**Kick-off: brushless high-torque steering servo with a detachable lead**

Drivers of 1/10 and 1/8 scale cars and crawlers need a steering servo that turns big tyres against rocks and returns to centre exactly. They also want to change a torn lead without opening the servo. We plan 3,000 a year.

**Performance at 7.4 V**
- Peak torque 4.59 N m, on arms of typically 20 mm.
- Hold 3.3 N m for several seconds and 1 N m continuously.
- Turn 60° in 0.13 s or less, unloaded.
- Travel 90° each way, with positive stops beyond it.
- Free play at the output no more than 0.6°.

**Fit**
- It drops from above into a closed chassis opening of 41 x 20.5 mm.
- It is fixed by four 4.5 mm holes on 48.9 x 10.4 mm, each open outwards by a 3 mm slot.
- Output axis: 10 mm from the middle of that pattern, toward the lead end.
- At most 32 mm below the mounting face and 18 mm above it, output included.
- Output: the standard 25-tooth, 5.9 mm spline with an M3 arm screw.
- Mass: at most 90 g.

**Electrical**
- Supply 4.8 to 8.4 V; command pulse centred on 1520 µs, at 333 Hz.
- The lead has the standard three-way servo plug: 0.64 mm square pins at 2.54 mm pitch, 3 A continuous. A plug turned over must not reach the pins.

**Environment**
- −10 to 60 °C, with dust, mud and splashes. We ask for no formal ingress rating, but every joint must be sealed.
- Hard landings and stalls against rocks are normal use.

Processes and suppliers are open.

The designer's answer:

Heights z are from the underside. y runs along the body from its middle, with the socket end at −y.

## What 4.59 N m asks of a 20 mm wide body

On a 20 mm arm the peak is 4.59 / 0.020 = 230 N at the linkage. The 20.5 mm opening sets a 20 mm body, and that limits the motor. A 17 mm motor in a 17.04 mm bore leaves 1.48 mm of wall at each side, before any cooling grooves.

I take a brushless motor 17 mm across and 16.5 mm long, giving 23.4 mN m at 8.4 A and about 23,000 rpm. With a greased train at an assumed efficiency of 0.78:

- torque needs at least 4.59 / (0.0234 × 0.78) = 251:1
- 60° in 0.13 s is 77 rpm, which allows at most 23,000 / 77 = 299:1

The train is 253:1.

## Choices that shape the layout

| Question | Chosen | Alternative | Why it loses |
|---|---|---|---|
| Gear stages | four | three | Inside 18 mm, a module 0.3 wheel has at most about 58 teeth and a module 0.5 wheel about 34. With 9-tooth pinions: 6.4 × 6.4 × 3.8 = 156:1 |
| Gear axes | three in a row, second gear above the motor | a fourth axis beside them | The second wheel is 14.4 mm across in an 18 mm room, so its axis can stand only 1.8 mm off the middle line |
| Lower output support | ball bearing | plain bush | 425 N × 0.1 × 3 mm = 0.13 N m lost at stall, and wear becomes free play |
| Position sensor | potentiometer under the output | magnetic chip on the control board | The board lies almost 12 mm below the gear; it needs a long guided rod or a third board |
| Case | aluminium | plastic or steel | Plastic insulates the motor. Steel is 2.9 times as dense: even 20 g of aluminium would become 58 g and break the mass limit |

## Four stages on three axes

| Stage | Teeth | Module | Face | Centres |
|---|---|---|---|---|
| 1 | 9:51 | 0.3 | 1 mm | 9 mm |
| 2 | 13:47 | 0.3 | 1.4 mm | 9 mm |
| 3 | 9:36 | 0.4 | 2.6 mm | 9 mm |
| 4 | 11:34 | 0.5 | 5 mm | 11.25 mm |

The second gear shares the motor's axis, so its wheel is a hat over a 7 mm tower. The motor pinion turns inside the tower, and the first wheel reaches it through a slot. The second pinion is solid with 2 mm pivots: its root is 2.92 mm across, and a 2.52 mm bore would leave 0.2 mm of wall. First and third gear turn on a fixed 2.5 mm pin.

Pinions are shifted outward to thicken their roots. The first, second and third pinion each have one end turned down and pressed into a star-shaped hole, so the teeth themselves carry the torque between wheel and pinion.

At stall the last mesh carries 4.59 / 0.0085 = 540 N. I estimate 830 MPa at the third pinion's root and 2,300 MPa on the last flanks. That calls for case-hardened steel, and it is a peak load, not a lasting one.

## Holding the output straight

An MR126 bearing sits in the boss and an open 686 in a skirt under the gear, on a hollow pedestal. Their middles are 9.75 mm apart. The tooth load is 540 / cos 20° = 575 N, 7.2 mm below the upper bearing, so the lower one takes 575 × 7.2 / 9.75 = 425 N. 

The arm adds up to 230 × 15.1 / 9.75 = 356 N above and 126 N below. The lower bearing then sees up to 551 N, and the pedestal bends to about 50 MPa. The bearings are the weak spot; see the check.

A 3 mm lug on the output gear meets flat lands at ±95°.

## Getting heat out and keeping mud out

At the current limit the winding makes 8.4² × 0.7 = 49 W. At 1 N m it draws 1.83 A and makes 2.3 W. The close motor bore passes this to a wall with five grooves, 1.2 mm high. At the end face 0.53 mm of wall remains behind them. The controller limits current and temperature.

Each seam has a silicone ring round a register, squeezed from 0.55 to 0.45 mm, inside the six screws. An O-ring seals the shaft. A rubber surround seals the socket window and the nose of a rigid plug shroud, whose two keyed corners stop a plug that is turned over.

## Boards without cables

The power board takes the motor's terminals and the socket pins directly. The control board stands 8 mm above it on rows of seven and six pins; the unequal rows let it go on one way only. The potentiometer's legs are soldered into it. A foam pad in the cover holds the power board up against its ledge.

## Pieces at 3,000 a year

| Pieces | Material | Process and what it asks |
|---|---|---|
| Top case, middle case, bottom cover | 6061-T6 | milled and anodised; gear bores share a set-up, bearing and bush seats are masked |
| Gears and pinions | 16MnCr5 | turned, hobbed, case hardened; star holes broached |
| Centre pin | 100Cr6 | turned, hardened, ground |
| Four bushes | phosphor bronze | turned |
| Seam rings; surround | silicone; NBR | moulded to shape |
| Shroud; sensor coupler | PBT-GF30; acetal | injection moulded |
| Films, label, pad | PET, PC, foam | cut flat |
| Boards | FR4 | assembled and soldered |

Motor, potentiometer, bearings, headers, screws, shim and O-ring are bought.

## Closing it up, and opening it again

1. Press two bushes into the middle case and two into the top case. Slide the first gear into the tower's slot and press the pin through it.
2. Push the motor up from below and screw it to the deck.
3. Insert the soldered board stack, screw the potentiometer to the deck from above and solder the motor terminals. Fit the surround, then the bottom cover.
4. Add seam ring, second gear, output gear, shim and third gear. Close the top case.

Six screws open the gear room for regreasing. The lead unplugs. A motor change means unsoldering its terminals.

## Check against the brief

The model that follows does not yet contain the larger bearings, with the layout they need, or the lead's boot; both changes must be made before it is released.

| Target | Verdict |
|---|---|
| 4.59 N m peak | Motor and train give 0.0234 × 253 × 0.78 = 4.6 N m, under 1% to spare on an assumed efficiency, so this isn't shown yet. It has to be measured on a built train; a shortfall asks for a higher ratio, up to about 275:1, which leaves 0.01 s of the 0.13 s for run-up and braking. **Missed in the bearings:** on a stalled 20 mm arm the upper one sees up to 506 N against a static rating of 295 N, the lower up to 551 N against 440 N, depending on where the arm points. Both must give way to larger bearings, rated above these loads. The present boss has no room for a larger upper one, nor the output gear's 15.25 mm root circle for a lower one of 15 mm, so boss, skirt, stops and heights have to be laid out anew and the loads worked out again. Gear life to be tested |
| 3.3 N m for seconds | **Missed in the upper bearing**, up to 364 N on that arm, which the larger one will bear. Heating to be tested; I expect about ten seconds at 3.7 N m |
| 1 N m continuous | To be tested; I expect 1.3 N m |
| 60° in 0.13 s | Met by calculation: 60° at 23,000 / 253 = 91 rpm takes 0.11 s, and the light rotor's run-up and braking add less than 0.01 s |
| ±90° with stops | Met so far, with stops at ±95°; to be checked again once they are laid out anew. The lug now meets only about 1.1 mm of land, whose strength against a run at full speed must be worked out then |
| Play 0.6° | To be tested; estimate 0.52° |
| Opening 41 x 20.5 mm | Met by size. The body is 40 x 20 mm, so a closed opening centred on the holes leaves (41 − 40) / 2 = 0.5 mm at each end. The surround's flange and the fillets under the lugs both take 0.4 mm of it. A 1.7 mm flange would be 1.2 mm too much, and 0.76 mm fillets, as above the lugs, would reach 0.26 mm past both ends. The flange's hold and the lugs' strength have to be tested |
| Holes, axis, spline, arm screw | Met as drawn: 4.5 mm holes on 48.9 x 10.4 mm with 3 mm slots, axis 10 mm from their middle toward the socket, 25 teeth on 5.9 mm, M3 thread 6 mm deep |
| 32 mm below, 18 mm above | Met so far: 28.4 and 16.3 mm. The larger bearings may add up to 3.6 mm below and 1.7 mm above; to be checked again |
| 90 g | Met so far: 72 g specified; adding up the pieces gives an estimate of 79 g, to be worked out again with the larger bearings |
| Supply and command | To be tested |
| Plug, 3 A | Fits the 0.64 mm pins at 2.54 mm pitch; turned over, it stops at the keyed mouth, 1 mm short of their tips. **Missed at stall:** 49.4 / 7.4 = 6.7 A for the winding's heat alone and about 7 A in all, for moments only. A supply of 8.4 × 0.7 = 5.9 V has to give the full 8.4 A. Holding 3.3 N m takes about 3.6 A; about 3 N m stays within 3 A. The controller cuts the supply current back to 3 A before the contacts overheat; how long they bear 8.4 A and 3.6 A has to be tested |
| −10 to 60 °C, mud, splashes | **Missed at the plug:** it sits loosely in the surround's opening, so mud and water can reach the pins. The lead needs a rubber boot that closes round its wires and seals against the surround, pushed on once the servo is in its opening; every spare lead needs one too. How it holds has to be worked out: the 0.4 mm flange gives it no grip, and a plug that fills the 7.9 mm mouth leaves only (8.6 − 7.9) / 2 = 0.35 mm at each side of the surround's opening. The case's seams, shaft and socket window are sealed; these seals and the boot's hold and seal are to be tested, as are running at −10 and at 60 °C and hard landings, whose shocks go straight into the gears |

These points remain. The pin's upper bush sees an estimated 113 MPa at stall; whether bush and seat bear it must be worked out before release. The pinion bores have only 0.02 mm of play as reamed, and must be gauged after hardening and again with the wheels pressed on. The potentiometer's wiper wears; how long it still finds the centre is to be tested. There is no brake: position is held only under power.

design.py (build123d, millimetres) builds the pieces and their assembly, and ends with product, the parts list, where each made piece names the folder of its shop programs. Its other words: bodies: what moves as one, the first standing still; joins: how the copies of a body hold; joints: a tree, each at 0 in the pose drawn; couples: gears, screws, belts and cables; order: each copy with the way it comes from, and how far; show: about six seconds of the product at work; part_of: the larger machine; yearly: how many are made in a year; spec: the ratings, loads, sizes and flows of such a product; drives: what moves each axis; tolerances: datums, sizes and fits that matter, by piece. Part 1 of 2:

FILE: design.py
"""Standard-size brushless high-torque servo with a detachable lead."""
import math
from collections import namedtuple

from build123d import *


# Case. Its three pieces share one datum: the middle of the underside. The socket end is -y.
WIDTH, LENGTH, CORNER = 20, 40, 1.3
LOWER_SEAM, UPPER_SEAM = 3.3, 23.3
LEDGE, ROOF, PANEL_TOP, BOSS_TOP = 33.7, 37.8, 38.4, 40.6
ROOF_CHAMFER, BASE_CHAMFER = 1.6, 0.7
ROOF_END_Y = 9.5  # centre of the roof's half-round end
BOSS_D, BOSS_CONE = 13.6, 1.2
NOTCHES, NOTCH_D, NOTCH_R = 7, 1, 6.35
PANEL = [(0, -17.9), (1.2, -17.1), (6.6, -15.6), (7.4, -6.8), (8.4, -6), (8.4, -0.6), (7.2, 0.3), (7.2, 11.8), (3.9, 16.2), (0, 17.2)]
LABEL = [(0, -0.6), (2.8, -0.6), (4.3, -2.1), (5.8, -0.6), (5.6, 10.6), (2.9, 12.8), (0, 12.8)]  # behind the boss
LABEL_T, PANEL_R = 0.2, 0.8  # the label lies flush
FLUTE_X, FLUTE_W, FLUTE_DEPTH, FLUTE_Y = 1.35, 0.8, 0.4, [(-3, -0.4), (12.6, 18)]  # a pair of narrow grooves at each end of the label

# Lugs: the standard servo mounting, four open holes on 48.9 x 10.4
LUG_Z, LUG_T, LUG_SPAN, LUG_R, LUG_FILLETS = 28.4, 2.4, 54.5, 1.5, (0.4, 0.76)  # below the lugs, where the chassis opening leaves 0.5, and above them
LUG_HOLES, LUG_HOLE_D, LUG_SLOT = (10.4, 48.9), 4.5, 3

# Cooling grooves
GROOVES, GROOVE_Z, GROOVE_H, GROOVE_PITCH = 5, 7.8, 1.2, 2.5
GROOVE_FLOOR = [(0, -20), (7.6, -20), (9.3, -13.5), (9.3, 14.2), (4.2, 19.3), (0, 19.3)]
GROOVE_BLEND = 3

# Case screws: M1.6 at the corners, M1.4 at the sides
CORNER_SCREWS = [(x, y) for y in (-18.45, 18.45) for x in (-8.45, 8.45)]
SIDE_X, SIDE_Y = 8.4, -3.3
SIDE_SCREWS = [(-SIDE_X, SIDE_Y), (SIDE_X, SIDE_Y)]
SIDE_SEAT, BASE_SEAT = 37.2, 1.3  # heights at which the heads bear
TOP_POCKET, BASE_POCKET, POCKET_R = 4, 3.6, 1.7
TOP_NOTCH_W, BASE_NOTCH_W = 3.8, 3.3
M16 = dict(d=1.6, pitch=0.35, core=1.25, clear=1.7, head=3.1, high=1.2, key=1.3)
M14 = dict(d=1.4, pitch=0.3, core=1.1, clear=1.5, head=2.3, high=1.1, key=0.9)
CORNER_TAP, SIDE_TAP, SIDE_DRILL = 5, 3.5, 4.1  # depths

# Seams: a register with a shaped rubber ring round its foot, the same above and below
WALL, CAVITY_CORNER, CAVITY_R, SIDE_BOSS_R = 1, 4.1, 2.5, 1.62
REGISTER_H, REGISTER_PLAY, LEAD_IN = 1, 0.03, 0.3
SEAM_CORD, SEAM_CORD_R, REBATE_W, REBATE_H = 0.55, 0.2, 0.7, 0.45
RIM, COVER_FLOOR, SHEET_T = 0.8, 1, 0.25
PAD, PAD_T, PAD_Y = (11, 12.4, 1.5), 3.5, -11.2  # firm sponge under the gate drivers, between the rows of pins; free thickness

# Axes, in a row along y
OUTPUT_Y, CENTRE_Y, MOTOR_Y = -10, 1.25, 10.25
TRAVEL, STOP_ANGLE = 90, 95  # degrees each way from neutral

# Gear train, 253:1. The pinion is shifted out and the wheel in; the teeth of both are thinned for backlash
Stage = namedtuple("Stage", "module pinion wheel width shift thinning")
STAGE_1 = Stage(0.3, 9, 51, 1, 0.4, 0.02)
STAGE_2 = Stage(0.3, 13, 47, 1.4, 0.5, 0.02)
STAGE_3 = Stage(0.4, 9, 36, 2.6, 0.4, 0.01)
STAGE_4 = Stage(0.5, 11, 34, 5, 0.5, 0.01)
PRESSURE_ANGLE = 20
PRESS, LIGHT_PRESS = 0.02, 0.01  # interference of bushes and centre pin, and of bearings
STAR_PRESS, STAR_FLANK, STAR_CONE = 0.012, 0.004, 118  # a pinion in its wheel: interference over the tips and across a tooth; angle of the lead-in
CENTRE_PIN_D, CENTRE_PIN_L = 2.5, 14.7  # the pin stands fast in the deck; first and third gear turn on it
PIN_PLAY = 0.02  # of their bores as reamed, which move in the quench and close when the wheels are pressed on
PIVOT_D, PIVOT_L = 2, 2  # the second pinion is solid, and turns on pivots of its own
BUSH_WALL, BUSH_RIM, BUSH_FLANGE, BUSH_PLAY = 0.6, 0.5, 0.2, 0.02
Bush = namedtuple("Bush", "bore seat depth")
DECK_BUSH = Bush(CENTRE_PIN_D - PRESS, CENTRE_PIN_D + 2 * BUSH_WALL, 1.4)
CENTRE_BUSH = Bush(CENTRE_PIN_D + BUSH_PLAY, CENTRE_PIN_D + 2 * BUSH_WALL, 1.9)
PIVOT_BUSH = Bush(PIVOT_D + BUSH_PLAY, PIVOT_D + 2 * BUSH_WALL, 1.9)
SHIM_BORE, SHIM_D, SHIM_T = 2.6, 4, 0.1
MOTOR_PINION_L, FIRST_L, SECOND_L, THIRD_L = 2, 2.9, 4.9, 7.95
GEAR_PLAY, END_PLAY = 0.15, 0.1  # along the axis: of the compound gears, and of the output
HAT_D, HAT_BORE, HAT_H, HAT_CROWN = 9, 7.6, 6.8, 2  # the brim clears first wheel and shim at both ends of their play
EDGE, SMALL_LEAD = 0.15, 0.2  # broken edges of the small turned pieces; lead-in of pins, bushes and their seats

# Heights in the gear room
DECK = UPPER_SEAM + REGISTER_H
FIRST_Z = DECK + BUSH_FLANGE
THIRD_Z = FIRST_Z + FIRST_L + SHIM_T
SECOND_Z = THIRD_Z + THIRD_L - SECOND_L
HAT_Z = SECOND_Z + HAT_CROWN - HAT_H
CEILING = THIRD_Z + THIRD_L + GEAR_PLAY + BUSH_FLANGE
OUTPUT_Z, MOTOR_PINION_Z = 27.6, 24.1  # the output's teeth pass the first pinion both above it and beside it
SHOULDER, GEAR_CEILING = 32.7, 32.9
UPPER_ROOM_R, BEARING_WAY_R = 7.7, 6.4
TOWER_D, TOWER_TOP, TOWER_BORE, TOWER_BORE_TOP = 7, SECOND_Z - BUSH_FLANGE, 4.5, 26.6
TOWER_SLOT_Y, TOWER_SLOT_H = 9.3, 1.8
PEDESTAL_BORE = 3.3
FOOT_D, FOOT_Y, FOOT_TOP = 7.6, OUTPUT_Y - 0.6, 25.8  # the pedestal's foot is the lower bearing's shoulder, set back from the first wheel

# Output: the 25-tooth servo spline with its M3 arm screw
SPLINE_TEETH, SPLINE_D, SPLINE_ROOT, SPLINE_LAND, SPLINE_TOP, SPLINE_CHAMFER = 25, 5.9, 5.3, 0.08, 44.7, 0.5
ARM_SCREW_D, ARM_CORE, ARM_THREAD, ARM_DRILL = 3, 2.5, 6, 7.5  # depths
RELIEF_Z, RELIEF_D, RELIEF_R = 40.2, 5.2, 0.5  # the serrations run out into a round groove inside the boss
HUB_D, HUB_FILLET, COLLAR_D, SKIRT_D = 7.2, 0.4, 7, 15  # the collar is the upper bearing's shoulder
UPPER_BEARING, LOWER_BEARING = (6, 12, 3), (6, 13, 3.5)  # MR126, the largest that the boss takes, and 686: bore, outside, width
UPPER_BEARING_Z, LOWER_BEARING_Z, SLIP = CEILING, FOOT_TOP, 0.01
UPPER_SEAT_D, LOWER_SEAT_D = UPPER_BEARING[1] - LIGHT_PRESS, LOWER_BEARING[1] - LIGHT_PRESS
RING_RELIEF, UPPER_RELIEF_D, LOWER_RELIEF_D = 0.15, 10.6, 11.6  # the shoulders touch one ring only
SHAFT_CORD, SEAL_D, SEAL_TOP, LIP_D = 0.8, 7.3, 39.75, 6.2
STOP_W, STOP_R, STOP_TOP, STOP_BLEND = 3, 7.5, 35.5, 2.4  # a lug on the output gear
TRACK_R, RUN_OUT_W, RUN_OUT_R = 7.8, 3.2, 7.3  # its track in the top case
COUPLER_L, COUPLER_W, COUPLER_T, COUPLER_PRESS, GATE_RECESS = 6.6, 4.4, 1.5, 0.08, 0.6
COUPLER_PLAY, RIB_R, RIB_CRUSH, RIB_PITCH = 0.1, 0.3, 0.04, 1.3  # crush ribs take up the moulding's scatter
COUPLER_Z = LOWER_BEARING_Z + LOWER_BEARING[2] + RING_RELIEF

# Motor
MOTOR_D, MOTOR_L, MOTOR_FACE, MOTOR_PLAY = 17, 16.5, 22.4, 0.04
MOTOR_SHAFT, MOTOR_FLAT, MOTOR_BOSS, BOND_PLAY = 1.5, 0.2, (4.2, 0.6), 0.03
ROTOR_D, ROTOR_L, AIR_GAP = 8, 11, 0.25
MOTOR_SCREW_X, MOTOR_THREAD = 5.5, 2.9
PHASE_PINS = [(x, -4.25) for x in (-5.2, 0, 5.2)]  # from the motor's axis
HALL_PINS = [(k * 1.27, 5.95) for k in range(-2, 3)]
INSULATOR_D, INSULATOR_PLAY = 16.4, 0.2  # film on the motor's rear face; its holes are so much wider than the terminals

# Potentiometer and the chamber under the output, whose corners keep inside the seam and the board's ledge
CHAMBER = [(0, -19), (3.8, -19), (8.5, -14.3), (8.5, -7), (6.75, -4.2), (6.75, 0.7), (0, 0.7)]
CHAMBER_R, CHAMBER_TOP = 3.25, 21.9
POT_D, POT_H, POT_EARS, POT_SCREW_X, POT_COLLAR = 9.5, 4.8, (3.5, 4.2), 6.5, (4.4, 1)  # ears: width and height
POT_SHAFT, POT_FLATS = 3, 2
POT_LEGS, POT_LEG_ROOT, POT_LEG_Y, POT_LEG_Z, POT_LEG = (-2.5, 0, 2.5), 3.4, 6.8, -3.5, (0.5, 0.3)  # the bend in the legs takes up the stack's height

# Boards
BOARD_T, BOARD_PLAY, POWER_PLAY, BOARD_LEDGE, BOARD_RELIEF, STACK_H = 0.8, 0.2, 0.1, 5.3, 0.4, 8
POWER_Z = BOARD_LEDGE - BOARD_T
CONTROL_Z = BOARD_LEDGE + STACK_H
STACK_X, STACK_Y, STACK_PINS, STACK_PITCH = 6.6, -10.2, 7, 1.27
SHORT_STACK_Y, SHORT_STACK_PINS = STACK_Y - STACK_PITCH / 2, STACK_PINS - 1  # one row ends a pin short, so the control board goes on one way only
PHASE_PIN_D, FINE_PIN, TAIL = 0.8, 0.4, 0.8
LARGE_HOLE, FINE_HOLE = 1, 0.65

# Socket: takes a three-way servo plug, 0.64 square pins at 2.54 pitch
SOCKET_Z, SOCKET_PITCH, SOCKET_PIN = 8.9, 2.54, 0.64
PIN_TIP_Y, HEADER_Y, HEADER_LEG_Y = -13.2, -6.9, -3.9
FLANGE, FLANGE_T, FLANGE_CHAMFER = (12.5, 8, 1.9), 0.4, 0.15  # width, height, corner radius
OPENING, OPENING_DEPTH = (8.6, 4.4, 0.5), 5.8
MOUTH, MOUTH_KEY = (7.9, 2.75), 0.6  # the keys fill the plug's two chamfers, so a plug that is turned over stops short of the pins
SHROUD, MOUTH_FLOOR, PIN_GRIP, SHROUD_FOOT = (9.5, 4.8, 0.8), 0.8, 0.6, (0.8, 4.5)  # foot: width and length
WINDOW, WINDOW_DEPTH = (10.7, 6.2, 1.3), 2.9
BEAD_W, BEAD_H, BEAD_L = 4.8, 0.4, 1.2
SLEEVE_SQUEEZE, CUFF_L, CUFF_SQUEEZE = 0.15, 1.8, 0.1  # the rubber seals in the window and round the shroud's nose

ON_FLOOR = (Align.CENTER, Align.CENTER, Align.MIN)
HANGING = (Align.CENTER, Align.CENTER, Align.MAX)
OVER = (180, 0, 0)


def level(z):
    return Plane.XY.offset(z)


def both_sides(half):
    """The corners of an outline that is symmetric about x = 0, from those of its right half."""
    return [p for p in half if p[0]] + [p for p in half[-1:] if p[1] != half[-2][1]] + [(-x, y) for x, y in half[::-1] if x] + [p for p in half[:1] if p[1] != half[1][1]]


def corners_at(sketch, points):
    return [v for v in sketch.vertices() if any(math.dist((abs(v.X), v.Y), p) < 0.01 for p in points)]


def polar(radius, degrees):
    return radius * math.cos(math.radians(degrees)), radius * math.sin(math.radians(degrees))


def section(points):
    """Half of a turned piece's section, from (radius, height) corners."""
    with BuildSketch(Plane.XZ) as half:
        Polygon(*points, align=None)
    return half.sketch


def lead_in(diameter, size):
    """The cone that a chamfer takes from a bore's mouth at z = 0; the bore goes down."""
    with BuildPart() as cone:
        Cone(diameter / 2 - size, diameter / 2 + size, 2 * size, align=HANGING)
    return cone.part


# ---- Outlines of the case

def body_outline():
    with BuildSketch() as outline:
        Rectangle(WIDTH, LENGTH)
        chamfer(outline.vertices(), CORNER)
    return outline.sketch


def cavity_outline(grow=0):
    """The inside of the walls at both seams, passing inside the six screws."""
    with BuildSketch() as outline:
        Rectangle(WIDTH - 2 * WALL, LENGTH - 2 * WALL)
        chamfer(outline.vertices(), CAVITY_CORNER)
        with Locations(Location(SIDE_SCREWS[0], 180), SIDE_SCREWS[1]):
            Circle(SIDE_BOSS_R, mode=Mode.SUBTRACT)
        fillet(outline.vertices(), CAVITY_R)
        if grow:
            offset(amount=grow)
    return outline.sketch


def lug_outline():
    with BuildSketch() as outline:
        RectangleRounded(WIDTH, LUG_SPAN, LUG_R)
        with GridLocations(*LUG_HOLES, 2, 2):
            Circle(LUG_HOLE_D / 2, mode=Mode.SUBTRACT)
        with GridLocations(LUG_HOLES[0], LUG_SPAN, 2, 2):
            Rectangle(LUG_SLOT, LUG_SPAN - LUG_HOLES[1], mode=Mode.SUBTRACT)
    return outline.sketch


def roof_outline():
    with BuildSketch() as outline:
        with BuildLine():
            Polyline((-WIDTH / 2, ROOF_END_Y), (-WIDTH / 2, -LENGTH / 2), (WIDTH / 2, -LENGTH / 2), (WIDTH / 2, ROOF_END_Y))
            ThreePointArc((WIDTH / 2, ROOF_END_Y), (0, ROOF_END_Y + WIDTH / 2), (-WIDTH / 2, ROOF_END_Y))
        make_face()
    return outline.sketch


def panel_outline():
    with BuildSketch() as outline:
        Polygon(*both_sides(PANEL), align=None)
        fillet(corners_at(outline, [PANEL[3], PANEL[6]]), PANEL_R)
    return outline.sketch


def label_outline(grow=0):
    with BuildSketch() as outline:
        Polygon(*both_sides(LABEL), align=None)
        fillet(outline.vertices(), PANEL_R)
        if grow:
            offset(amount=grow)
    return outline.sketch


def corner_pockets(size, ends=(-1, 1)):
    """Open pockets for the corner screws' heads."""
    with BuildSketch() as pockets:
        with Locations(*[(side * WIDTH / 2, end * LENGTH / 2) for side in (-1, 1) for end in ends]):
            RectangleRounded(2 * size, 2 * size, POCKET_R)
    return pockets.sketch


def side_notches(width):
    """Open pockets for the side screws' heads."""
    with BuildSketch() as notches:
        with Locations(*[(side * WIDTH / 2, SIDE_Y) for side in (-1, 1)]):
            SlotCenterToCenter(WIDTH - 2 * SIDE_X, width)
    return notches.sketch


def base_outline():
    """The underside, between the six screws' pockets."""
    with BuildSketch() as outline:
        Rectangle(WIDTH, LENGTH)
        add(corner_pockets(BASE_POCKET), mode=Mode.SUBTRACT)
        add(side_notches(BASE_NOTCH_W), mode=Mode.SUBTRACT)
    return outline.sketch


def stop_track():
    """The stop lug's sweep. A slot at each end lets the cutter run out, so that the lug meets flat lands."""
    with BuildSketch() as track:
        for side in (-1, 1):
            with BuildSketch():
                Circle(TRACK_R)
                with Locations(Location((0, 0, 0), side * (STOP_ANGLE - 90))):
                    with Locations((0, STOP_W / 2)):
                        Rectangle(2 * TRACK_R, TRACK_R, align=(Align.CENTER, Align.MIN), mode=Mode.SUBTRACT)
                    with Locations((side * RUN_OUT_R / 2, (STOP_W - RUN_OUT_W) / 2)):
                        SlotCenterToCenter(RUN_OUT_R, RUN_OUT_W)
    return track.sketch


def upper_room():
    """Room for the third wheel and the second pinion, the way in for the bearing, and the stop lug's track."""
    with BuildSketch() as room:
        with Locations((0, (CENTRE_Y + MOTOR_Y) / 2)):
            SlotCenterToCenter(MOTOR_Y - CENTRE_Y, 2 * UPPER_ROOM_R, rotation=90)
        with Locations((0, OUTPUT_Y)):
            Circle(BEARING_WAY_R)
            add(stop_track())
    return room.sketch


def chamber_outline(grow=0):
    with BuildSketch() as outline:
        Polygon(*both_sides(CHAMBER), align=None)
        fillet(corners_at(outline, CHAMBER[1:4] + CHAMBER[5:6]), CHAMBER_R)
        fillet(corners_at(outline, CHAMBER[4:5]), SIDE_BOSS_R)
        if grow:
            offset(amount=grow)
    return outline.sketch


def groove_floor():
    with BuildSketch() as outline:
        Polygon(*both_sides(GROOVE_FLOOR), align=None)
        fillet(corners_at(outline, GROOVE_FLOOR[2:5]), GROOVE_BLEND)
    return outline.sketch


# ---- Case

def make_top_case():
    with BuildPart() as case:
        # walls and lugs; the fillets run out across the sides
        extrude(level(UPPER_SEAM) * body_outline(), LEDGE - UPPER_SEAM)
        with Locations((0, 0, LUG_Z)):
            Box(WIDTH + 4, LUG_SPAN + 4, LUG_T, align=ON_FLOOR)
        for z, radius in ((LUG_Z, LUG_FILLETS[0]), (LUG_Z + LUG_T, LUG_FILLETS[1])):
            fillet(case.faces().filter_by(Plane.XY).filter_by_position(Axis.Z, z - 0.01, z + 0.01)[0].inner_wires()[0].edges(), radius)
        extrude(lug_outline(), LEDGE, mode=Mode.INTERSECT)

        # roof and raised panel, chamfered as one
        with BuildPart():
            extrude(level(LEDGE) * roof_outline(), ROOF - LEDGE)
            extrude(level(ROOF) * panel_outline(), PANEL_TOP - ROOF)
            with BuildPart(mode=Mode.INTERSECT) as envelope:
                extrude(roof_outline(), PANEL_TOP)
                chamfer(envelope.edges().group_by(Axis.Z)[-1], ROOF_CHAMFER + PANEL_TOP - ROOF)
        extrude(level(PANEL_TOP) * label_outline(), -LABEL_T, mode=Mode.SUBTRACT)
        with BuildSketch(level(PANEL_TOP)):
            for start, end in FLUTE_Y:
                with Locations(*[(x, (start + end) / 2) for x in (-FLUTE_X, FLUTE_X)]):
                    SlotOverall(end - start, FLUTE_W, rotation=90)
        extrude(amount=-FLUTE_DEPTH, mode=Mode.SUBTRACT)
        extrude(level(LEDGE) * corner_pockets(TOP_POCKET, ends=[-1]), BOSS_TOP - LEDGE, mode=Mode.SUBTRACT)
        extrude(level(SIDE_SEAT) * side_notches(TOP_NOTCH_W), BOSS_TOP - SIDE_SEAT, mode=Mode.SUBTRACT)

        # output boss with its notches
        with Locations((0, OUTPUT_Y, PANEL_TOP)):
            Cylinder(BOSS_D / 2, BOSS_TOP - PANEL_TOP, align=ON_FLOOR)
        chamfer(case.edges().sort_by(Axis.Z)[-1], BOSS_CONE)
        with BuildSketch(level(BOSS_TOP)):
            with Locations((0, OUTPUT_Y)), PolarLocations(NOTCH_R + NOTCH_D / 2, NOTCHES, -90):
                SlotCenterToCenter(NOTCH_D, NOTCH_D)
        extrude(amount=-BOSS_CONE, mode=Mode.SUBTRACT)

        # gear room
        extrude(level(UPPER_SEAM) * cavity_outline(REBATE_W), REBATE_H, mode=Mode.SUBTRACT)
        extrude(cavity_outline(), SHOULDER, mode=Mode.SUBTRACT)
        extrude(upper_room(), CEILING, mode=Mode.SUBTRACT)
        with Locations((0, OUTPUT_Y)):
            for diameter, top in OUTPUT_BORES:
                Cylinder(diameter / 2, top, align=ON_FLOOR, mode=Mode.SUBTRACT)
        with Locations(Location((0, OUTPUT_Y, CEILING), OVER)):
            add(lead_in(UPPER_SEAT_D, LEAD_IN), mode=Mode.SUBTRACT)
        for y, size in ROOF_SEATS:
            with Locations(Location((0, y, CEILING), OVER)):
                Cylinder(size.seat / 2, size.depth, align=HANGING, mode=Mode.SUBTRACT)
                add(lead_in(size.seat, SMALL_LEAD), mode=Mode.SUBTRACT)
        for places, screw in ((CORNER_SCREWS, M16), (SIDE_SCREWS, M14)):
            with Locations(*places):
                Cylinder(screw["clear"] / 2, ROOF, align=ON_FLOOR, mode=Mode.SUBTRACT)
    return case.part


# Steps on the output's axis in the top case: (diameter, height of the step)
SEAT_TOP = UPPER_BEARING_Z + UPPER_BEARING[2]
OUTPUT_BORES = [(WIDTH - 2 * WALL - 0.1, GEAR_CEILING), (UPPER_SEAT_D, SEAT_TOP), (UPPER_RELIEF_D, SEAT_TOP + RING_RELIEF), (SEAL_D, SEAL_TOP), (LIP_D, BOSS_TOP)]
# Seats of the bushes: (y, bush) in the roof, (y, height of the mouth, bush) in deck and tower
ROOF_SEATS = [(CENTRE_Y, CENTRE_BUSH), (MOTOR_Y, PIVOT_BUSH)]
DECK_SEATS = [(CENTRE_Y, DECK, DECK_BUSH), (MOTOR_Y, TOWER_TOP, PIVOT_BUSH)]
PEDESTAL_D, PEDESTAL_TOP = LOWER_BEARING[0] - SLIP, LOWER_BEARING_Z + LOWER_BEARING[2] - END_PLAY
MOTOR_MOUTH = BOARD_LEDGE + BOARD_RELIEF
MOTOR_SCREWS = [(-MOTOR_SCREW_X, MOTOR_Y), (MOTOR_SCREW_X, MOTOR_Y)]
POT_SCREWS = [(-POT_SCREW_X, OUTPUT_Y), (POT_SCREW_X, OUTPUT_Y)]


def make_middle_case():
    with BuildPart() as case:
        extrude(level(LOWER_SEAM) * body_outline(), UPPER_SEAM - LOWER_SEAM)
        with BuildSketch(*[level(GROOVE_Z + k * GROOVE_PITCH) for k in range(GROOVES)]):
            Rectangle(WIDTH, LENGTH)
            add(groove_floor(), mode=Mode.SUBTRACT)
        extrude(amount=GROOVE_H, mode=Mode.SUBTRACT)

        # the deck is the top case's register
        extrude(level(UPPER_SEAM) * cavity_outline(-REGISTER_PLAY), REGISTER_H)
        chamfer(case.edges().group_by(Axis.Z)[-1], LEAD_IN)

        # pedestal of the lower bearing
        with Locations((0, FOOT_Y, DECK)):
            Cylinder(FOOT_D / 2, FOOT_TOP - DECK, align=ON_FLOOR)
        with Locations((0, OUTPUT_Y, DECK)):
            Cylinder(PEDESTAL_D / 2, PEDESTAL_TOP - DECK, align=ON_FLOOR)
        chamfer(case.edges().sort_by(Axis.Z)[-1], LEAD_IN)

        # tower over the motor pinion, slotted for the first wheel
        with Locations((0, MOTOR_Y, DECK)):
            Cylinder(TOWER_D / 2, TOWER_TOP - DECK, align=ON_FLOOR)
        with Locations((0, TOWER_SLOT_Y, DECK)):
            Box(TOWER_D, TOWER_D, TOWER_SLOT_H, align=(Align.CENTER, Align.MAX, Align.MIN), mode=Mode.SUBTRACT)
        for y, z, size in DECK_SEATS:
            with Locations((0, y, z)):
                Cylinder(size.seat / 2, size.depth, align=HANGING, mode=Mode.SUBTRACT)
                add(lead_in(size.seat, SMALL_LEAD), mode=Mode.SUBTRACT)

        # from below: seam rebate, board ledge, motor bore and sensor chamber
        extrude(cavity_outline(REBATE_W), LOWER_SEAM + REBATE_H, mode=Mode.SUBTRACT)
        extrude(cavity_outline(), BOARD_LEDGE, mode=Mode.SUBTRACT)
        extrude(cavity_outline(-RIM), MOTOR_MOUTH, mode=Mode.SUBTRACT)
        extrude(chamber_outline(), CHAMBER_TOP, mode=Mode.SUBTRACT)
        with Locations((0, MOTOR_Y)):
            Cylinder((MOTOR_D + MOTOR_PLAY) / 2 + SMALL_LEAD, MOTOR_MOUTH, align=ON_FLOOR, mode=Mode.SUBTRACT)
            Cylinder((MOTOR_D + MOTOR_PLAY) / 2, MOTOR_FACE, align=ON_FLOOR, mode=Mode.SUBTRACT)
            Cylinder(TOWER_BORE / 2, TOWER_BORE_TOP, align=ON_FLOOR, mode=Mode.SUBTRACT)
        with Locations((0, OUTPUT_Y)):
            Cylinder(TOWER_BORE / 2, CHAMBER_TOP + POT_COLLAR[1] + RING_RELIEF, align=ON_FLOOR, mode=Mode.SUBTRACT)
            Cylinder(PEDESTAL_BORE / 2, PEDESTAL_TOP, align=ON_FLOOR, mode=Mode.SUBTRACT)
        for y, z, diameter, size in ((MOTOR_Y, MOTOR_MOUTH, MOTOR_D + MOTOR_PLAY, SMALL_LEAD), (OUTPUT_Y, CHAMBER_TOP, TOWER_BORE, LEAD_IN)):
            with Locations(Location((0, y, z), OVER)):
                add(lead_in(diameter, size), mode=Mode.SUBTRACT)
        for places, diameter in ((MOTOR_SCREWS + POT_SCREWS, M16["clear"]), (CORNER_SCREWS, M16["core"])):
            with Locations(*places):
                Cylinder(diameter / 2, DECK, align=ON_FLOOR, mode=Mode.SUBTRACT)

        # tapped holes from both seams
        for seam, align in ((LOWER_SEAM, ON_FLOOR), (UPPER_SEAM, HANGING)):
            with Locations(level(seam)):
                with Locations(*CORNER_SCREWS):
                    Cylinder(M16["d"] / 2, CORNER_TAP, align=align, mode=Mode.SUBTRACT)
                with Locations(*SIDE_SCREWS):
                    Cylinder(M14["d"] / 2, SIDE_TAP, align=align, mode=Mode.SUBTRACT)
                    Cylinder(M14["core"] / 2, SIDE_DRILL, align=align, mode=Mode.SUBTRACT)

        # socket window
        with BuildSketch(Plane.XZ.offset(LENGTH / 2)):
            with Locations((0, SOCKET_Z)):
                RectangleRounded(*WINDOW)
        extrude(amount=-WINDOW_DEPTH, mode=Mode.SUBTRACT)
        chamfer(case.faces().sort_by(Axis.Y)[0].inner_wires()[0].edges(), LEAD_IN)
    return case.part


def make_bottom_cover():
    with BuildPart() as cover:
        extrude(base_outline(), BASE_SEAT)
        chamfer(cover.edges().group_by(Axis.Z)[0], BASE_CHAMFER)
        extrude(level(BASE_SEAT) * body_outline(), LOWER_SEAM - BASE_SEAT)
        extrude(level(LOWER_SEAM) * cavity_outline(-REGISTER_PLAY), REGISTER_H)  # lip
        chamfer(cover.edges().group_by(Axis.Z)[-1], LEAD_IN)
        extrude(level(COVER_FLOOR) * cavity_outline(-RIM), LOWER_SEAM + REGISTER_H, mode=Mode.SUBTRACT)  # tray
        for places, screw in ((CORNER_SCREWS, M16), (SIDE_SCREWS, M14)):
            with Locations(*places):
                Cylinder(screw["clear"] / 2, LOWER_SEAM, align=ON_FLOOR, mode=Mode.SUBTRACT)
    return cover.part


def make_label_plate():
    with BuildPart() as plate:
        extrude(label_outline(-BOARD_PLAY), LABEL_T)
    return plate.part


def make_insulating_sheet():
    with BuildPart() as sheet:
        extrude(cavity_outline(-RIM - LEAD_IN), SHEET_T)
    return sheet.part


def make_seam_ring():
    """Moulded to the seam's outline, so that it hugs the register and passes inside the screws."""
    path = cavity_outline(SEAM_CORD / 2 - REGISTER_PLAY).wire()
    with BuildPart() as ring:
        with BuildSketch(Plane(path @ 0, z_dir=path % 0)):
            RectangleRounded(SEAM_CORD, SEAM_CORD, SEAM_CORD_R)
        sweep(path=path)
    return ring.part


def make_board_pad():
    """The cover squeezes it by two fifths against the gate drivers, and so holds the power board up on its ledge."""
    with BuildPart() as pad:
        with BuildSketch():
            RectangleRounded(*PAD)
        extrude(amount=PAD_T)
    return pad.part


def make_motor_insulator():
    """Keeps the solder of the terminals off the motor's can."""
    (first, row), (last, _) = HALL_PINS[0], HALL_PINS[-1]
    with BuildPart() as film:
        with BuildSketch():
            Circle(INSULATOR_D / 2)
            with Locations(*PHASE_PINS):
                Circle((PHASE_PIN_D + INSULATOR_PLAY) / 2, mode=Mode.SUBTRACT)
            with Locations((0, row)):
                SlotCenterToCenter(last - first, FINE_PIN + INSULATOR_PLAY, mode=Mode.SUBTRACT)
        extrude(amount=SHEET_T)
    return film.part


def grown_by(size, step):
    """A rounded rectangle's width, height and corner radius, so much larger all round."""
    return size[0] + 2 * step, size[1] + 2 * step, size[2] + step


def make_socket_surround():
    """z = 0 lies on the case's end face and +z points out of it."""
    with BuildPart() as surround:
        with BuildSketch():
            RectangleRounded(*FLANGE)
        extrude(amount=FLANGE_T)
        chamfer(surround.edges().group_by(Axis.Z)[-1], FLANGE_CHAMFER)
        with BuildSketch():
            RectangleRounded(*grown_by(WINDOW, SLEEVE_SQUEEZE))
        extrude(amount=-OPENING_DEPTH - CUFF_L)
        with BuildSketch(Plane.YZ):  # two beads that snap behind the wall
            Polygon((WINDOW[1] / 2, -WALL), (WINDOW[1] / 2, -WALL - BEAD_L), (WINDOW[1] / 2 + BEAD_H, -WALL - BEAD_L / 4), (WINDOW[1] / 2 + BEAD_H, -WALL), align=None)
            mirror(about=Plane.YZ)
        extrude(amount=BEAD_W / 2, both=True)
        with BuildSketch(level(FLANGE_T)):
            RectangleRounded(*OPENING)
        extrude(amount=-FLANGE_T - OPENING_DEPTH, mode=Mode.SUBTRACT)
        with BuildSketch(level(-OPENING_DEPTH)):  # the cuff
            RectangleRounded(*grown_by(SHROUD, -CUFF_SQUEEZE))
        extrude(amount=-CUFF_L, mode=Mode.SUBTRACT)
        chamfer(surround.edges().group_by(Axis.Z)[0], SMALL_LEAD)
    return surround.part


def make_socket_shroud():
    """The rigid, keyed mouth of the socket. z = 0 lies on the header and +z points out of the case."""
    length = HEADER_Y + LENGTH / 2 - OPENING_DEPTH
    with BuildPart() as shroud:
        with BuildSketch():
            RectangleRounded(*SHROUD)
        extrude(amount=length)
        with Locations((0, BOARD_LEDGE - SOCKET_Z)), GridLocations(2 * SOCKET_PITCH, 0, 2, 1):  # two feet on the power board
            Box(SHROUD_FOOT[0], SOCKET_Z - BOARD_LEDGE, SHROUD_FOOT[1], align=(Align.CENTER, Align.MIN, Align.MIN))
        with BuildSketch(level(length)) as mouth:  # keyed by its two lower corners
            Rectangle(*MOUTH)
            chamfer(mouth.vertices().group_by(Axis.Y)[0], MOUTH_KEY)
        extrude(amount=MOUTH_FLOOR - length, mode=Mode.SUBTRACT)
        chamfer(shroud.faces().sort_by(Axis.Z)[-1].inner_wires()[0].edges(), SMALL_LEAD)
        with GridLocations(SOCKET_PITCH, 0, 3, 1):
            Box(PIN_GRIP, PIN_GRIP, length, align=ON_FLOOR, mode=Mode.SUBTRACT)
    return shroud.part


# ---- Gears

def pinion_tip(stage):
    return stage.module * (stage.pinion / 2 + 1 + stage.shift)


def wheel_tip(stage):
    return stage.module * (stage.wheel / 2 + 1 - stage.shift)


def stub_radius(stage):
    """A pinion's end is turned down to this radius and pressed into the star hole of its wheel."""
    return pinion_tip(stage) - stage.module


def star_bore(stage):
    """The drilled size of a star hole: it clears the roots of the pinion."""
    return round(2 * (stub_radius(stage) - stage.module), 1)


def gear_outline(module, teeth, shift, tip, thinning):
    """Involute teeth, the first on +x."""
    alpha = math.radians(PRESSURE_ANGLE)
    pitch = module * teeth / 2
    base, root = pitch * math.cos(alpha), pitch - module * (1.25 - shift)
    start = max(base, root)
    thickness = module * (math.pi / 2 + 2 * shift * math.tan(alpha)) - thinning

    def half_angle(radius):
        at = math.acos(min(base / radius, 1))
        return math.degrees(thickness / (2 * pitch) + math.tan(alpha) - alpha - math.tan(at) + at)

    radii = [start + (tip - start) * (k / 4) ** 1.5 for k in range(5)]
    step = 360 / teeth
    with BuildLine(mode=Mode.PRIVATE) as tooth:
        for side in (-1, 1):
            Spline(*[polar(r, side * half_angle(r)) for r in radii])
            if root < base:
                Line(polar(root, side * half_angle(base)), polar(base, side * half_angle(base)))
        ThreePointArc(polar(tip, -half_angle(tip)), (tip, 0), polar(tip, half_angle(tip)))
        ThreePointArc(polar(root, half_angle(start)), polar(root, step / 2), polar(root, step - half_angle(start)))
    with BuildSketch() as outline:
        make_face([edge.rotate(Axis.Z, k * step) for k in range(teeth) for edge in tooth.edges()])
    return outline.sketch


def pinion_outline(stage):
    return gear_outline(stage.module, stage.pinion, stage.shift, pinion_tip(stage), stage.thinning)


def wheel_outline(stage):
    return gear_outline(stage.module, stage.wheel, -stage.shift, wheel_tip(stage), stage.thinning)


def star_hole(stage):
    return gear_outline(stage.module, stage.pinion, stage.shift, stub_radius(stage) - STAR_PRESS / 2, stage.thinning + STAR_FLANK)


def pinion_blank(stage, length, stub):
    """The turned outside as (radius, height), from the stub's end at z = 0."""
    tip, low = pinion_tip(stage), stub_radius(stage)
    return [(low - EDGE, 0), (low, 2 * EDGE), (low, stub), (tip, stub), (tip, length - EDGE), (tip - EDGE, length)]


def pinion(stage, length, stub):
    with BuildPart() as gear:
        extrude(pinion_outline(stage), length)
        blank = [(r + (0.01 if r == pinion_tip(stage) else 0), z) for r, z in pinion_blank(stage, length, stub)]
        revolve(section([(0, 0), *blank, (0, length)]), Axis.Z, mode=Mode.INTERSECT)
    return gear.part


def bored_pinion(stage, length, stub):
    """It turns on the centre pin, which enters at the end with the full teeth."""
    bore = (CENTRE_PIN_D + PIN_PLAY) / 2
    with BuildPart() as gear:
        add(pinion(stage, length, stub))
        with Locations((0, 0, length)):
            CounterSinkHole(bore, bore + SMALL_LEAD, counter_sink_angle=90)
    return gear.part


def with_star_hole(blank, stage, top):
    """The pinion enters through the countersink in the top face."""
    with BuildPart() as gear:
        add(blank)
        with Locations((0, 0, top)):
            CounterSinkHole(star_bore(stage) / 2, stub_radius(stage) + EDGE, counter_sink_angle=STAR_CONE)
        extrude(star_hole(stage), top, mode=Mode.SUBTRACT)
    return gear.part


def wheel(stage, next_stage):
    with BuildPart() as disc:
        extrude(wheel_outline(stage), stage.width)
    return with_star_hole(disc.part, next_stage, stage.width)


def flatted_shaft(diameter):
    """The motor shaft's D section."""
    with BuildSketch() as outline:
        Circle(diameter / 2)
        with Locations((diameter / 2 - MOTOR_FLAT, 0)):
            Rectangle(diameter, diameter, align=(Align.MIN, Align.CENTER), mode=Mode.SUBTRACT)
    return outline.sketch


def make_motor_pinion():
    with BuildPart() as gear:
        extrude(pinion_outline(STAGE_1), MOTOR_PINION_L)
        extrude(flatted_shaft(MOTOR_SHAFT + BOND_PLAY), MOTOR_PINION_L, mode=Mode.SUBTRACT)
    return gear.part


def make_first_wheel():
    return wheel(STAGE_1, STAGE_2)


def make_first_pinion():
    return bored_pinion(STAGE_2, FIRST_L, STAGE_1.width)


def make_second_wheel():
    """A hat: the toothed brim lies low, the crown clears the tower."""
    with BuildPart() as hat:
        extrude(wheel_outline(STAGE_2), STAGE_2.width)
        Cylinder(HAT_D / 2, HAT_H, align=ON_FLOOR)
        chamfer(hat.edges().sort_by(Axis.Z)[-1], LEAD_IN)
        Cylinder(HAT_BORE / 2, HAT_H - HAT_CROWN, align=ON_FLOOR, mode=Mode.SUBTRACT)
    return with_star_hole(hat.part, STAGE_3, HAT_H)


def make_second_pinion():
    with BuildPart() as gear:
        with Locations((0, 0, SECOND_L / 2)):
            Cylinder(PIVOT_D / 2, SECOND_L + 2 * PIVOT_L)
        chamfer(gear.edges().filter_by(GeomType.CIRCLE), SMALL_LEAD)
        add(pinion(STAGE_3, SECOND_L, HAT_CROWN))
    return gear.part


def make_third_wheel():
    return wheel(STAGE_3, STAGE_4)


def make_third_pinion():
    return bored_pinion(STAGE_4, THIRD_L, STAGE_3.width)


def spline_outline():
    """The serrations, the first tooth on +x; the flanks run on past the turned tips."""
    pitch, land = 360 / SPLINE_TEETH, math.degrees(SPLINE_LAND / SPLINE_D)
    point = SPLINE_D + (SPLINE_D - SPLINE_ROOT) * land / (pitch / 2 - 2 * land)
    tooth = [(point, 0), (SPLINE_ROOT, pitch / 2 - land), (SPLINE_ROOT, pitch / 2 + land)]
    with BuildSketch() as outline:
        Polygon(*[polar(d / 2, k * pitch + angle) for k in range(SPLINE_TEETH) for d, angle in tooth], align=None)
    return outline.sketch


def stop_lug():
    """Hub and lug from above, before the lug's tip is turned."""
    with BuildSketch() as outline:
        Circle(HUB_D / 2)
        Rectangle(STOP_W, 2 * STOP_R - HUB_D / 2, align=(Align.CENTER, Align.MAX))
        fillet(outline.vertices().filter_by(lambda v: abs(abs(v.X) - STOP_W / 2) < 0.01 and v.Y > -HUB_D), STOP_BLEND)
    return outline.sketch


def output_shaft_blank():
    """Collar, journal and spline as (radius, height above the teeth's underside), from the hub up."""
    journal, spline = (UPPER_BEARING[0] - SLIP) / 2, SPLINE_D / 2
    shoulder, groove, top = (z - OUTPUT_Z for z in (UPPER_BEARING_Z - END_PLAY, RELIEF_Z, SPLINE_TOP))
    return [(COLLAR_D / 2, STOP_TOP - OUTPUT_Z), (COLLAR_D / 2, shoulder), (journal, shoulder), (journal, groove), (spline, groove),
            (spline, top - SPLINE_CHAMFER), (spline - SPLINE_CHAMFER, top)]


def relief_section():
    """The run-out groove; its lower flank leads seal and bearing on to the journal."""
    with BuildSketch(Plane.XZ) as groove:
        with Locations((RELIEF_D / 2 + RELIEF_R, RELIEF_Z - OUTPUT_Z)):
            SlotCenterPoint(polar(RELIEF_R, -45), (0, 0), 2 * RELIEF_R)
    return groove.sketch


def make_output_gear():
    """z = 0 is the underside of the teeth."""
    top, groove, skirt = (z - OUTPUT_Z for z in (SPLINE_TOP, RELIEF_Z, LOWER_BEARING_Z))
    with BuildPart() as gear:
        # the stop lug stands on the web
        Cylinder(2 * STOP_R, STAGE_4.width, align=ON_FLOOR)
        extrude(stop_lug(), STOP_TOP - OUTPUT_Z)
        fillet(gear.faces().filter_by(Plane.XY).sort_by(Axis.Z)[1].inner_wires()[0].edges(), HUB_FILLET)
        Cylinder(STOP_R, top, align=ON_FLOOR, mode=Mode.INTERSECT)
        extrude(wheel_outline(STAGE_4), STAGE_4.width)

        revolve(section([(0, STOP_TOP - OUTPUT_Z), *output_shaft_blank(), (0, top)]), Axis.Z)
        with BuildSketch(level(groove)):
            Circle(SPLINE_D)
            add(spline_outline(), mode=Mode.SUBTRACT)
        extrude(amount=top - groove, mode=Mode.SUBTRACT)
        revolve(relief_section(), Axis.Z, mode=Mode.SUBTRACT)
        with Locations((0, 0, top)):
            CounterSinkHole(ARM_SCREW_D / 2, ARM_SCREW_D / 2 + LEAD_IN, ARM_THREAD, counter_sink_angle=90)
            Hole(ARM_CORE / 2, ARM_DRILL)

        # skirt with the bearing's seat, and the coupler's slot
        Cylinder(SKIRT_D / 2, -skirt, align=HANGING)
        with Locations(Location((0, 0, skirt), OVER)):
            Cylinder(LOWER_SEAT_D / 2, LOWER_BEARING[2], align=HANGING, mode=Mode.SUBTRACT)
            Cylinder(LOWER_RELIEF_D / 2, LOWER_BEARING[2] + RING_RELIEF, align=HANGING, mode=Mode.SUBTRACT)
            add(lead_in(LOWER_SEAT_D, LEAD_IN), mode=Mode.SUBTRACT)
        with BuildSketch(level(COUPLER_Z - OUTPUT_Z)):
            SlotOverall(COUPLER_L, COUPLER_W)
        extrude(amount=COUPLER_T, mode=Mode.SUBTRACT)
    return gear.part


def pot_shaft_end(grow=0):
    with BuildSketch() as outline:
        Circle((POT_SHAFT + grow) / 2)
        Rectangle(2 * POT_SHAFT, POT_FLATS + grow, mode=Mode.INTERSECT)
    return outline.sketch


def make_sensor_coupler():
    """Keyed in the gear's slot and shut in by the pedestal; four ribs bear on the flats of the sensor's shaft."""
    with BuildPart() as coupler:
        with BuildSketch():
            SlotOverall(COUPLER_L + COUPLER_PRESS, COUPLER_W + COUPLER_PRESS)
            Rectangle(COUPLER_L - 2 * GATE_RECESS, COUPLER_L, mode=Mode.INTERSECT)
            add(pot_shaft_end(COUPLER_PLAY), mode=Mode.SUBTRACT)
            with GridLocations(RIB_PITCH, POT_FLATS + 2 * (RIB_R - RIB_CRUSH), 2, 2):
                Circle(RIB_R)
        extrude(amount=COUPLER_T)
    return coupler.part


def bush_blank(size):
    """The outside as (radius, height); the flange stands on z = 0 and the shank points down."""
    shank, flange, end = (size.seat + PRESS) / 2, size.seat / 2 + BUSH_RIM, END_PLAY - size.depth
    return [(shank - EDGE, end), (shank, end + 2 * EDGE), (shank, 0), (flange, 0), (flange, BUSH_FLANGE)]


def bush(size):
    outside, bore = bush_blank(size), size.bore / 2
    with BuildPart() as sleeve:
        revolve(section([(bore, outside[0][1]), *outside, (bore + SMALL_LEAD, BUSH_FLANGE), (bore, BUSH_FLANGE - SMALL_LEAD)]), Axis.Z)
    return sleeve.part


def make_deck_bush():
    return bush(DECK_BUSH)


def make_centre_bush():
    return bush(CENTRE_BUSH)


def make_pivot_bush():
    return bush(PIVOT_BUSH)


def make_centre_pin():
    with BuildPart() as rod:
        Cylinder(CENTRE_PIN_D / 2, CENTRE_PIN_L, align=ON_FLOOR)
        chamfer(rod.edges().filter_by(GeomType.CIRCLE), SMALL_LEAD)
    return rod.part


# ---- Boards

def stack_pins(side):
    middle, pins = (STACK_Y, STACK_PINS) if side < 0 else (SHORT_STACK_Y, SHORT_STACK_PINS)
    return [(side * STACK_X, middle + (k - (pins - 1) / 2) * STACK_PITCH) for k in range(pins)]


SOCKET_LEGS = [(k * SOCKET_PITCH, HEADER_LEG_Y) for k in (-1, 0, 1)]
PHASE_HOLES = [(x, MOTOR_Y + y) for x, y in PHASE_PINS]
HALL_HOLES = [(x, MOTOR_Y + y) for x, y in HALL_PINS]
POT_HOLES = [(x, OUTPUT_Y - POT_LEG_Y) for x in POT_LEGS]


def power_outline():
    return cavity_outline(-POWER_PLAY)


def control_outline():
    return chamber_outline(-BOARD_PLAY)


def board(outline, holes):
    with BuildPart() as plate:
        extrude(outline, BOARD_T)
        for diameter, places in holes:
            with Locations(*places):
                Hole(diameter / 2)
    return plate.part


def make_power_board():
    return board(power_outline(), [(LARGE_HOLE, SOCKET_LEGS + PHASE_HOLES), (FINE_HOLE, HALL_HOLES + stack_pins(-1) + stack_pins(1))])


def make_control_board():
    return board(control_outline(), [(FINE_HOLE, POT_HOLES + stack_pins(-1) + stack_pins(1))])


# ---- Bought parts

def make_motor_stator():
    """z = 0 is the mounting face."""
    tails = MOTOR_FACE - MOTOR_L - POWER_Z + TAIL
    with BuildPart() as can:
        Cylinder(MOTOR_D / 2, MOTOR_L, align=HANGING)
        chamfer(can.edges().filter_by(GeomType.CIRCLE), LEAD_IN)
        Cylinder(MOTOR_BOSS[0] / 2, MOTOR_BOSS[1], align=ON_FLOOR)
        with Locations((0, 0, -MOTOR_L / 2)):
            Cylinder(ROTOR_D / 2 + AIR_GAP, ROTOR_L + 0.1, mode=Mode.SUBTRACT)
        with Locations((0, 0, 1 - MOTOR_L)):
            Cylinder(MOTOR_SHAFT / 2 + 0.015, 2 * MOTOR_L, align=ON_FLOOR, mode=Mode.SUBTRACT)
        with Locations((-MOTOR_SCREW_X, 0), (MOTOR_SCREW_X, 0)):
            Cylinder(M16["d"] / 2, MOTOR_THREAD, align=HANGING, mode=Mode.SUBTRACT)
        for places, diameter in ((PHASE_PINS, PHASE_PIN_D), (HALL_PINS, FINE_PIN)):
            with Locations(level(-MOTOR_L)), Locations(*places):
                Cylinder(diameter / 2, tails, align=HANGING)
    return can.part


def make_motor_rotor():
    seat = MOTOR_PINION_Z - MOTOR_FACE
    with BuildPart() as rotor:
        with Locations((0, 0, -MOTOR_L / 2)):
            Cylinder(ROTOR_D / 2, ROTOR_L)
        with Locations((0, 0, seat)):
            Cylinder(MOTOR_SHAFT / 2, seat + MOTOR_L - 1.2, align=HANGING)
        extrude(level(seat) * flatted_shaft(MOTOR_SHAFT), MOTOR_PINION_L)
    return rotor.part


def make_potentiometer_leg():
    """It leaves the body toward -y and bends down into the control board; z = 0 as for the body."""
    (width, thick), low = POT_LEG, CONTROL_Z - TAIL - CHAMBER_TOP
    with BuildPart() as leg:
        with BuildSketch(Plane.YZ):
            with BuildLine():
                FilletPolyline((-POT_LEG_ROOT, POT_LEG_Z), (-POT_LEG_Y, POT_LEG_Z), (-POT_LEG_Y, low), radius=2 * thick)
            trace(line_width=thick)
        extrude(amount=width / 2, both=True)
    return leg.part


def make_potentiometer_body():
    """z = 0 is the face under the deck."""
    with BuildPart() as body:
        with BuildSketch():
            SlotCenterToCenter(2 * POT_SCREW_X, POT_EARS[0])
            with Locations((-POT_SCREW_X, 0), (POT_SCREW_X, 0)):
                Circle(M16["d"] / 2, mode=Mode.SUBTRACT)
        extrude(amount=-POT_EARS[1])
        Cylinder(POT_D / 2, POT_H, align=HANGING)
        Cylinder(POT_COLLAR[0] / 2, POT_COLLAR[1], align=ON_FLOOR)
        with Locations((0, 0, -POT_H / 2)):
            Cylinder(POT_D / 3 + 0.1, 1.1, mode=Mode.SUBTRACT)
            Cylinder(POT_SHAFT / 2 + 0.02, POT_H, align=ON_FLOOR, mode=Mode.SUBTRACT)
        with Locations(*[(x, 0) for x in POT_LEGS]):
            add(make_potentiometer_leg(), mode=Mode.SUBTRACT)
    return body.part

def make_potentiometer_shaft():
    flats_from = PEDESTAL_TOP - CHAMBER_TOP
    with BuildPart() as shaft:
        with Locations((0, 0, -POT_H / 2)):
            Cylinder(POT_D / 3, 1)  # wiper carrier
            Cylinder(POT_SHAFT / 2, flats_from + POT_H / 2, align=ON_FLOOR)
        extrude(level(flats_from) * pot_shaft_end(), COUPLER_Z + COUPLER_T - 0.2 - PEDESTAL_TOP)
        chamfer(shaft.edges().group_by(Axis.Z)[-1], SMALL_LEAD)
    return shaft.part


def board_stacker(pins):
    """z = 0 lies on the lower board."""
    with BuildPart() as header:
        with Locations((0, 0, 0.5), (0, 0, STACK_H - 0.5)):
            Box(2.1, pins * STACK_PITCH, 1)
        with Locations((0, 0, STACK_H / 2)), GridLocations(0, STACK_PITCH, 1, pins):
            Box(FINE_PIN, FINE_PIN, STACK_H + 2 * (BOARD_T + TAIL))
    return header.part


def make_stacking_header():
    return board_stacker(STACK_PINS)


def make_short_stacking_header():
    return board_stacker(SHORT_STACK_PINS)


def make_contact_pin():
    """The leg stands in the board at the origin and the tip points to -y."""
    high, reach, half = SOCKET_Z - BOARD_LEDGE, HEADER_LEG_Y - PIN_TIP_Y, SOCKET_PIN / 2
    with BuildPart() as contact:
        with BuildSketch(Plane.YZ) as side:
            Polygon((half, -BOARD_T - TAIL), (half, high + half), (-reach, high + half), (-reach, high - half), (-half, high - half), (-half, -BOARD_T - TAIL), align=None)
            fillet(side.vertices().group_by(Axis.X)[-1].sort_by(Axis.Y)[-1], SOCKET_PIN)
        extrude(amount=half, both=True)
        chamfer(contact.edges().group_by(Axis.Y)[0], 0.1)
    return contact.part


def make_header_body():
    high, reach, bar = SOCKET_Z - BOARD_LEDGE, HEADER_LEG_Y - HEADER_Y, SOCKET_PITCH
    with BuildPart() as body:
        with Locations((0, -reach, 0)):
            Box(3 * bar, bar, high + bar / 2, align=(Align.CENTER, Align.MIN, Align.MIN))
            Box(3 * bar, reach + bar / 2, 1, align=(Align.CENTER, Align.MIN, Align.MIN))
        with GridLocations(bar, 0, 3, 1):
            add(make_contact_pin(), mode=Mode.SUBTRACT)
    return body.part


def bearing_ring(size, inner):
    bore, outside, width = size
    thick = (outside - bore) / 4 - 0.03
    radii = (bore / 2, bore / 2 + thick * 0.9) if inner else (bore / 2 + thick * 0.9 + 0.05, outside / 2)
    with BuildPart() as ring:
        Cylinder(radii[1], width, align=ON_FLOOR)
        Cylinder(radii[0], width, align=ON_FLOOR, mode=Mode.SUBTRACT)
        chamfer(ring.edges().filter_by(GeomType.CIRCLE).group_by(SortBy.RADIUS)[0 if inner else -1], 0.1)
    return ring.part


def make_upper_inner_ring():
    return bearing_ring(UPPER_BEARING, True)


def make_upper_outer_ring():
    return bearing_ring(UPPER_BEARING, False)


def make_lower_inner_ring():
    return bearing_ring(LOWER_BEARING, True)


def make_lower_outer_ring():
    return bearing_ring(LOWER_BEARING, False)


def make_thrust_shim():
    with BuildPart() as shim:
        Cylinder(SHIM_D / 2, SHIM_T, align=ON_FLOOR)
        Hole(SHIM_BORE / 2)
    return shim.part


def make_shaft_seal():
    with BuildPart() as ring:
        Torus((UPPER_BEARING[0] + SEAL_D) / 4, SHAFT_CORD / 2)
    return ring.part


def button_screw(size, length):
    with BuildPart() as screw:
        Cylinder(size["head"] / 2, size["high"], align=ON_FLOOR)
        fillet(screw.edges().sort_by(Axis.Z)[-1], 0.22 * size["head"])
        fillet(screw.edges().sort_by(Axis.Z)[0], 0.2)
        Cylinder(size["d"] / 2, length, align=HANGING)
        chamfer(screw.edges().sort_by(Axis.Z)[0], size["pitch"] / 2)
        with BuildSketch(level(size["high"])):
            RegularPolygon(size["key"] / 2, 6, major_radius=False)
        extrude(amount=-0.7 * size["high"], mode=Mode.SUBTRACT)
    return screw.part


SCREWS = {"Top corner screw": (M16, 14), "Top side screw": (M14, 16), "Bottom corner screw": (M16, 6), "Bottom side screw": (M14, 5), "Deck screw": (M16, 4),
          "Sensor screw": (M16, 6)}  # lengths


def make_top_corner_screw():
    return button_screw(*SCREWS["Top corner screw"])


def make_top_side_screw():
    return button_screw(*SCREWS["Top side screw"])


def make_bottom_corner_screw():
    return button_screw(*SCREWS["Bottom corner screw"])


def make_bottom_side_screw():
    return button_screw(*SCREWS["Bottom side screw"])


def make_deck_screw():
    return button_screw(*SCREWS["Deck screw"])


def make_sensor_screw():
    return button_screw(*SCREWS["Sensor screw"])


if __name__ == "__main__":
    UPRIGHT, INVERTED = (0, 0, 90), (180, 0, 90)  # every gear on the two pin axes has a tooth toward +y, but for the third pinion
    pivot_bush, seam_ring = make_pivot_bush(), make_seam_ring()
    contact_pin, potentiometer_leg = make_contact_pin(), make_potentiometer_leg()
    top_corner_screw, top_side_screw, deck_screw = make_top_corner_screw(), make_top_side_screw(), make_deck_screw()
    bottom_corner_screw, bottom_side_screw, sensor_screw = make_bottom_corner_screw(), make_bottom_side_screw(), make_sensor_screw()
    assembly = Compound(children=[
        Location((0, 0, 0)) * make_middle_case(),  # Middle case-1
        Location((0, 0, 0)) * make_top_case(),  # Top case-1
        Location((0, 0, 0)) * make_bottom_cover(),  # Bottom cover-1
        Location((0, 0, PANEL_TOP - LABEL_T)) * make_label_plate(),  # Label plate-1
        Location((0, 0, COVER_FLOOR)) * make_insulating_sheet(),  # Insulating sheet-1
        Location((0, PAD_Y, COVER_FLOOR + SHEET_T)) * make_board_pad(),  # Board pad-1
        *[Location((0, 0, seam + REBATE_H / 2)) * seam_ring for seam in (UPPER_SEAM, LOWER_SEAM)],  # Seam ring
        Location((0, -LENGTH / 2, SOCKET_Z), (90, 0, 0)) * make_socket_surround(),  # Socket surround-1
        Location((0, HEADER_Y, SOCKET_Z), (90, 0, 0)) * make_socket_shroud(),  # Socket shroud-1
        Location((0, MOTOR_Y, MOTOR_FACE)) * make_motor_stator(),  # Motor stator-1
        Location((0, MOTOR_Y, MOTOR_FACE - MOTOR_L - SHEET_T)) * make_motor_insulator(),  # Motor insulator-1
        Location((0, MOTOR_Y, MOTOR_FACE), UPRIGHT) * make_motor_rotor(),  # Motor rotor-1
        Location((0, MOTOR_Y, MOTOR_PINION_Z), UPRIGHT) * make_motor_pinion(),  # Motor pinion-1
        Location((0, CENTRE_Y, FIRST_Z), UPRIGHT) * make_first_wheel(),  # First wheel-1
        Location((0, CENTRE_Y, FIRST_Z), UPRIGHT) * make_first_pinion(),  # First pinion-1
        Location((0, MOTOR_Y, HAT_Z), UPRIGHT) * make_second_wheel(),  # Second wheel-1
        Location((0, MOTOR_Y, SECOND_Z), UPRIGHT) * make_second_pinion(),  # Second pinion-1
        Location((0, CENTRE_Y, THIRD_Z + THIRD_L), INVERTED) * make_third_wheel(),  # Third wheel-1
        Location((0, CENTRE_Y, THIRD_Z + THIRD_L), INVERTED) * make_third_pinion(),  # Third pinion-1
        Location((0, OUTPUT_Y, OUTPUT_Z)) * make_output_gear(),  # Output gear-1
        Location((0, CENTRE_Y, DECK - DECK_BUSH.depth)) * make_centre_pin(),  # Centre pin-1
        Location((0, CENTRE_Y, DECK)) * make_deck_bush(),  # Deck bush-1
        Location((0, CENTRE_Y, CEILING), OVER) * make_centre_bush(),  # Centre bush-1
        Location((0, MOTOR_Y, TOWER_TOP)) * pivot_bush,  # Pivot bush-1
        Location((0, MOTOR_Y, CEILING), OVER) * pivot_bush,  # Pivot bush-2
        Location((0, CENTRE_Y, THIRD_Z - SHIM_T)) * make_thrust_shim(),  # Thrust shim-1
        Location((0, OUTPUT_Y, UPPER_BEARING_Z)) * make_upper_inner_ring(),  # Upper bearing inner ring-1
        Location((0, OUTPUT_Y, UPPER_BEARING_Z)) * make_upper_outer_ring(),  # Upper bearing outer ring-1
        Location((0, OUTPUT_Y, LOWER_BEARING_Z)) * make_lower_inner_ring(),  # Lower bearing inner ring-1
        Location((0, OUTPUT_Y, LOWER_BEARING_Z)) * make_lower_outer_ring(),  # Lower bearing outer ring-1
        Location((0, OUTPUT_Y, SEAL_TOP - SHAFT_CORD / 2)) * make_shaft_seal(),  # Shaft seal-1
        Location((0, OUTPUT_Y, COUPLER_Z)) * make_sensor_coupler(),  # Sensor coupler-1
        Location((0, OUTPUT_Y, CHAMBER_TOP)) * make_potentiometer_body(),  # Potentiometer body-1
        Location((0, OUTPUT_Y, CHAMBER_TOP)) * make_potentiometer_shaft(),  # Potentiometer shaft-1
        *[Location((x, OUTPUT_Y, CHAMBER_TOP)) * potentiometer_leg for x in POT_LEGS],  # Potentiometer leg
        Location((0, 0, POWER_Z)) * make_power_board(),  # Power board-1
        Location((0, 0, CONTROL_Z)) * make_control_board(),  # Control board-1
        Location((-STACK_X, STACK_Y, BOARD_LEDGE)) * make_stacking_header(),  # Stacking header-1
        Location((STACK_X, SHORT_STACK_Y, BOARD_LEDGE)) * make_short_stacking_header(),  # Short stacking header-1
        Location((0, HEADER_LEG_Y, BOARD_LEDGE)) * make_header_body(),  # Socket header-1
        *[Location((x, y, BOARD_LEDGE)) * contact_pin for x, y in SOCKET_LEGS],  # Contact pin
        *[Location((x, y, LEDGE)) * top_corner_screw for x, y in CORNER_SCREWS],  # Top corner screw
        *[Location((x, y, SIDE_SEAT)) * top_side_screw for x, y in SIDE_SCREWS],  # Top side screw
        *[Location((x, y, BASE_SEAT), OVER) * bottom_corner_screw for x, y in CORNER_SCREWS],  # Bottom corner screw
        *[Location((x, y, BASE_SEAT), OVER) * bottom_side_screw for x, y in SIDE_SCREWS],  # Bottom side screw
        *[Location((x, y, DECK)) * deck_screw for x, y in MOTOR_SCREWS],  # Deck screw
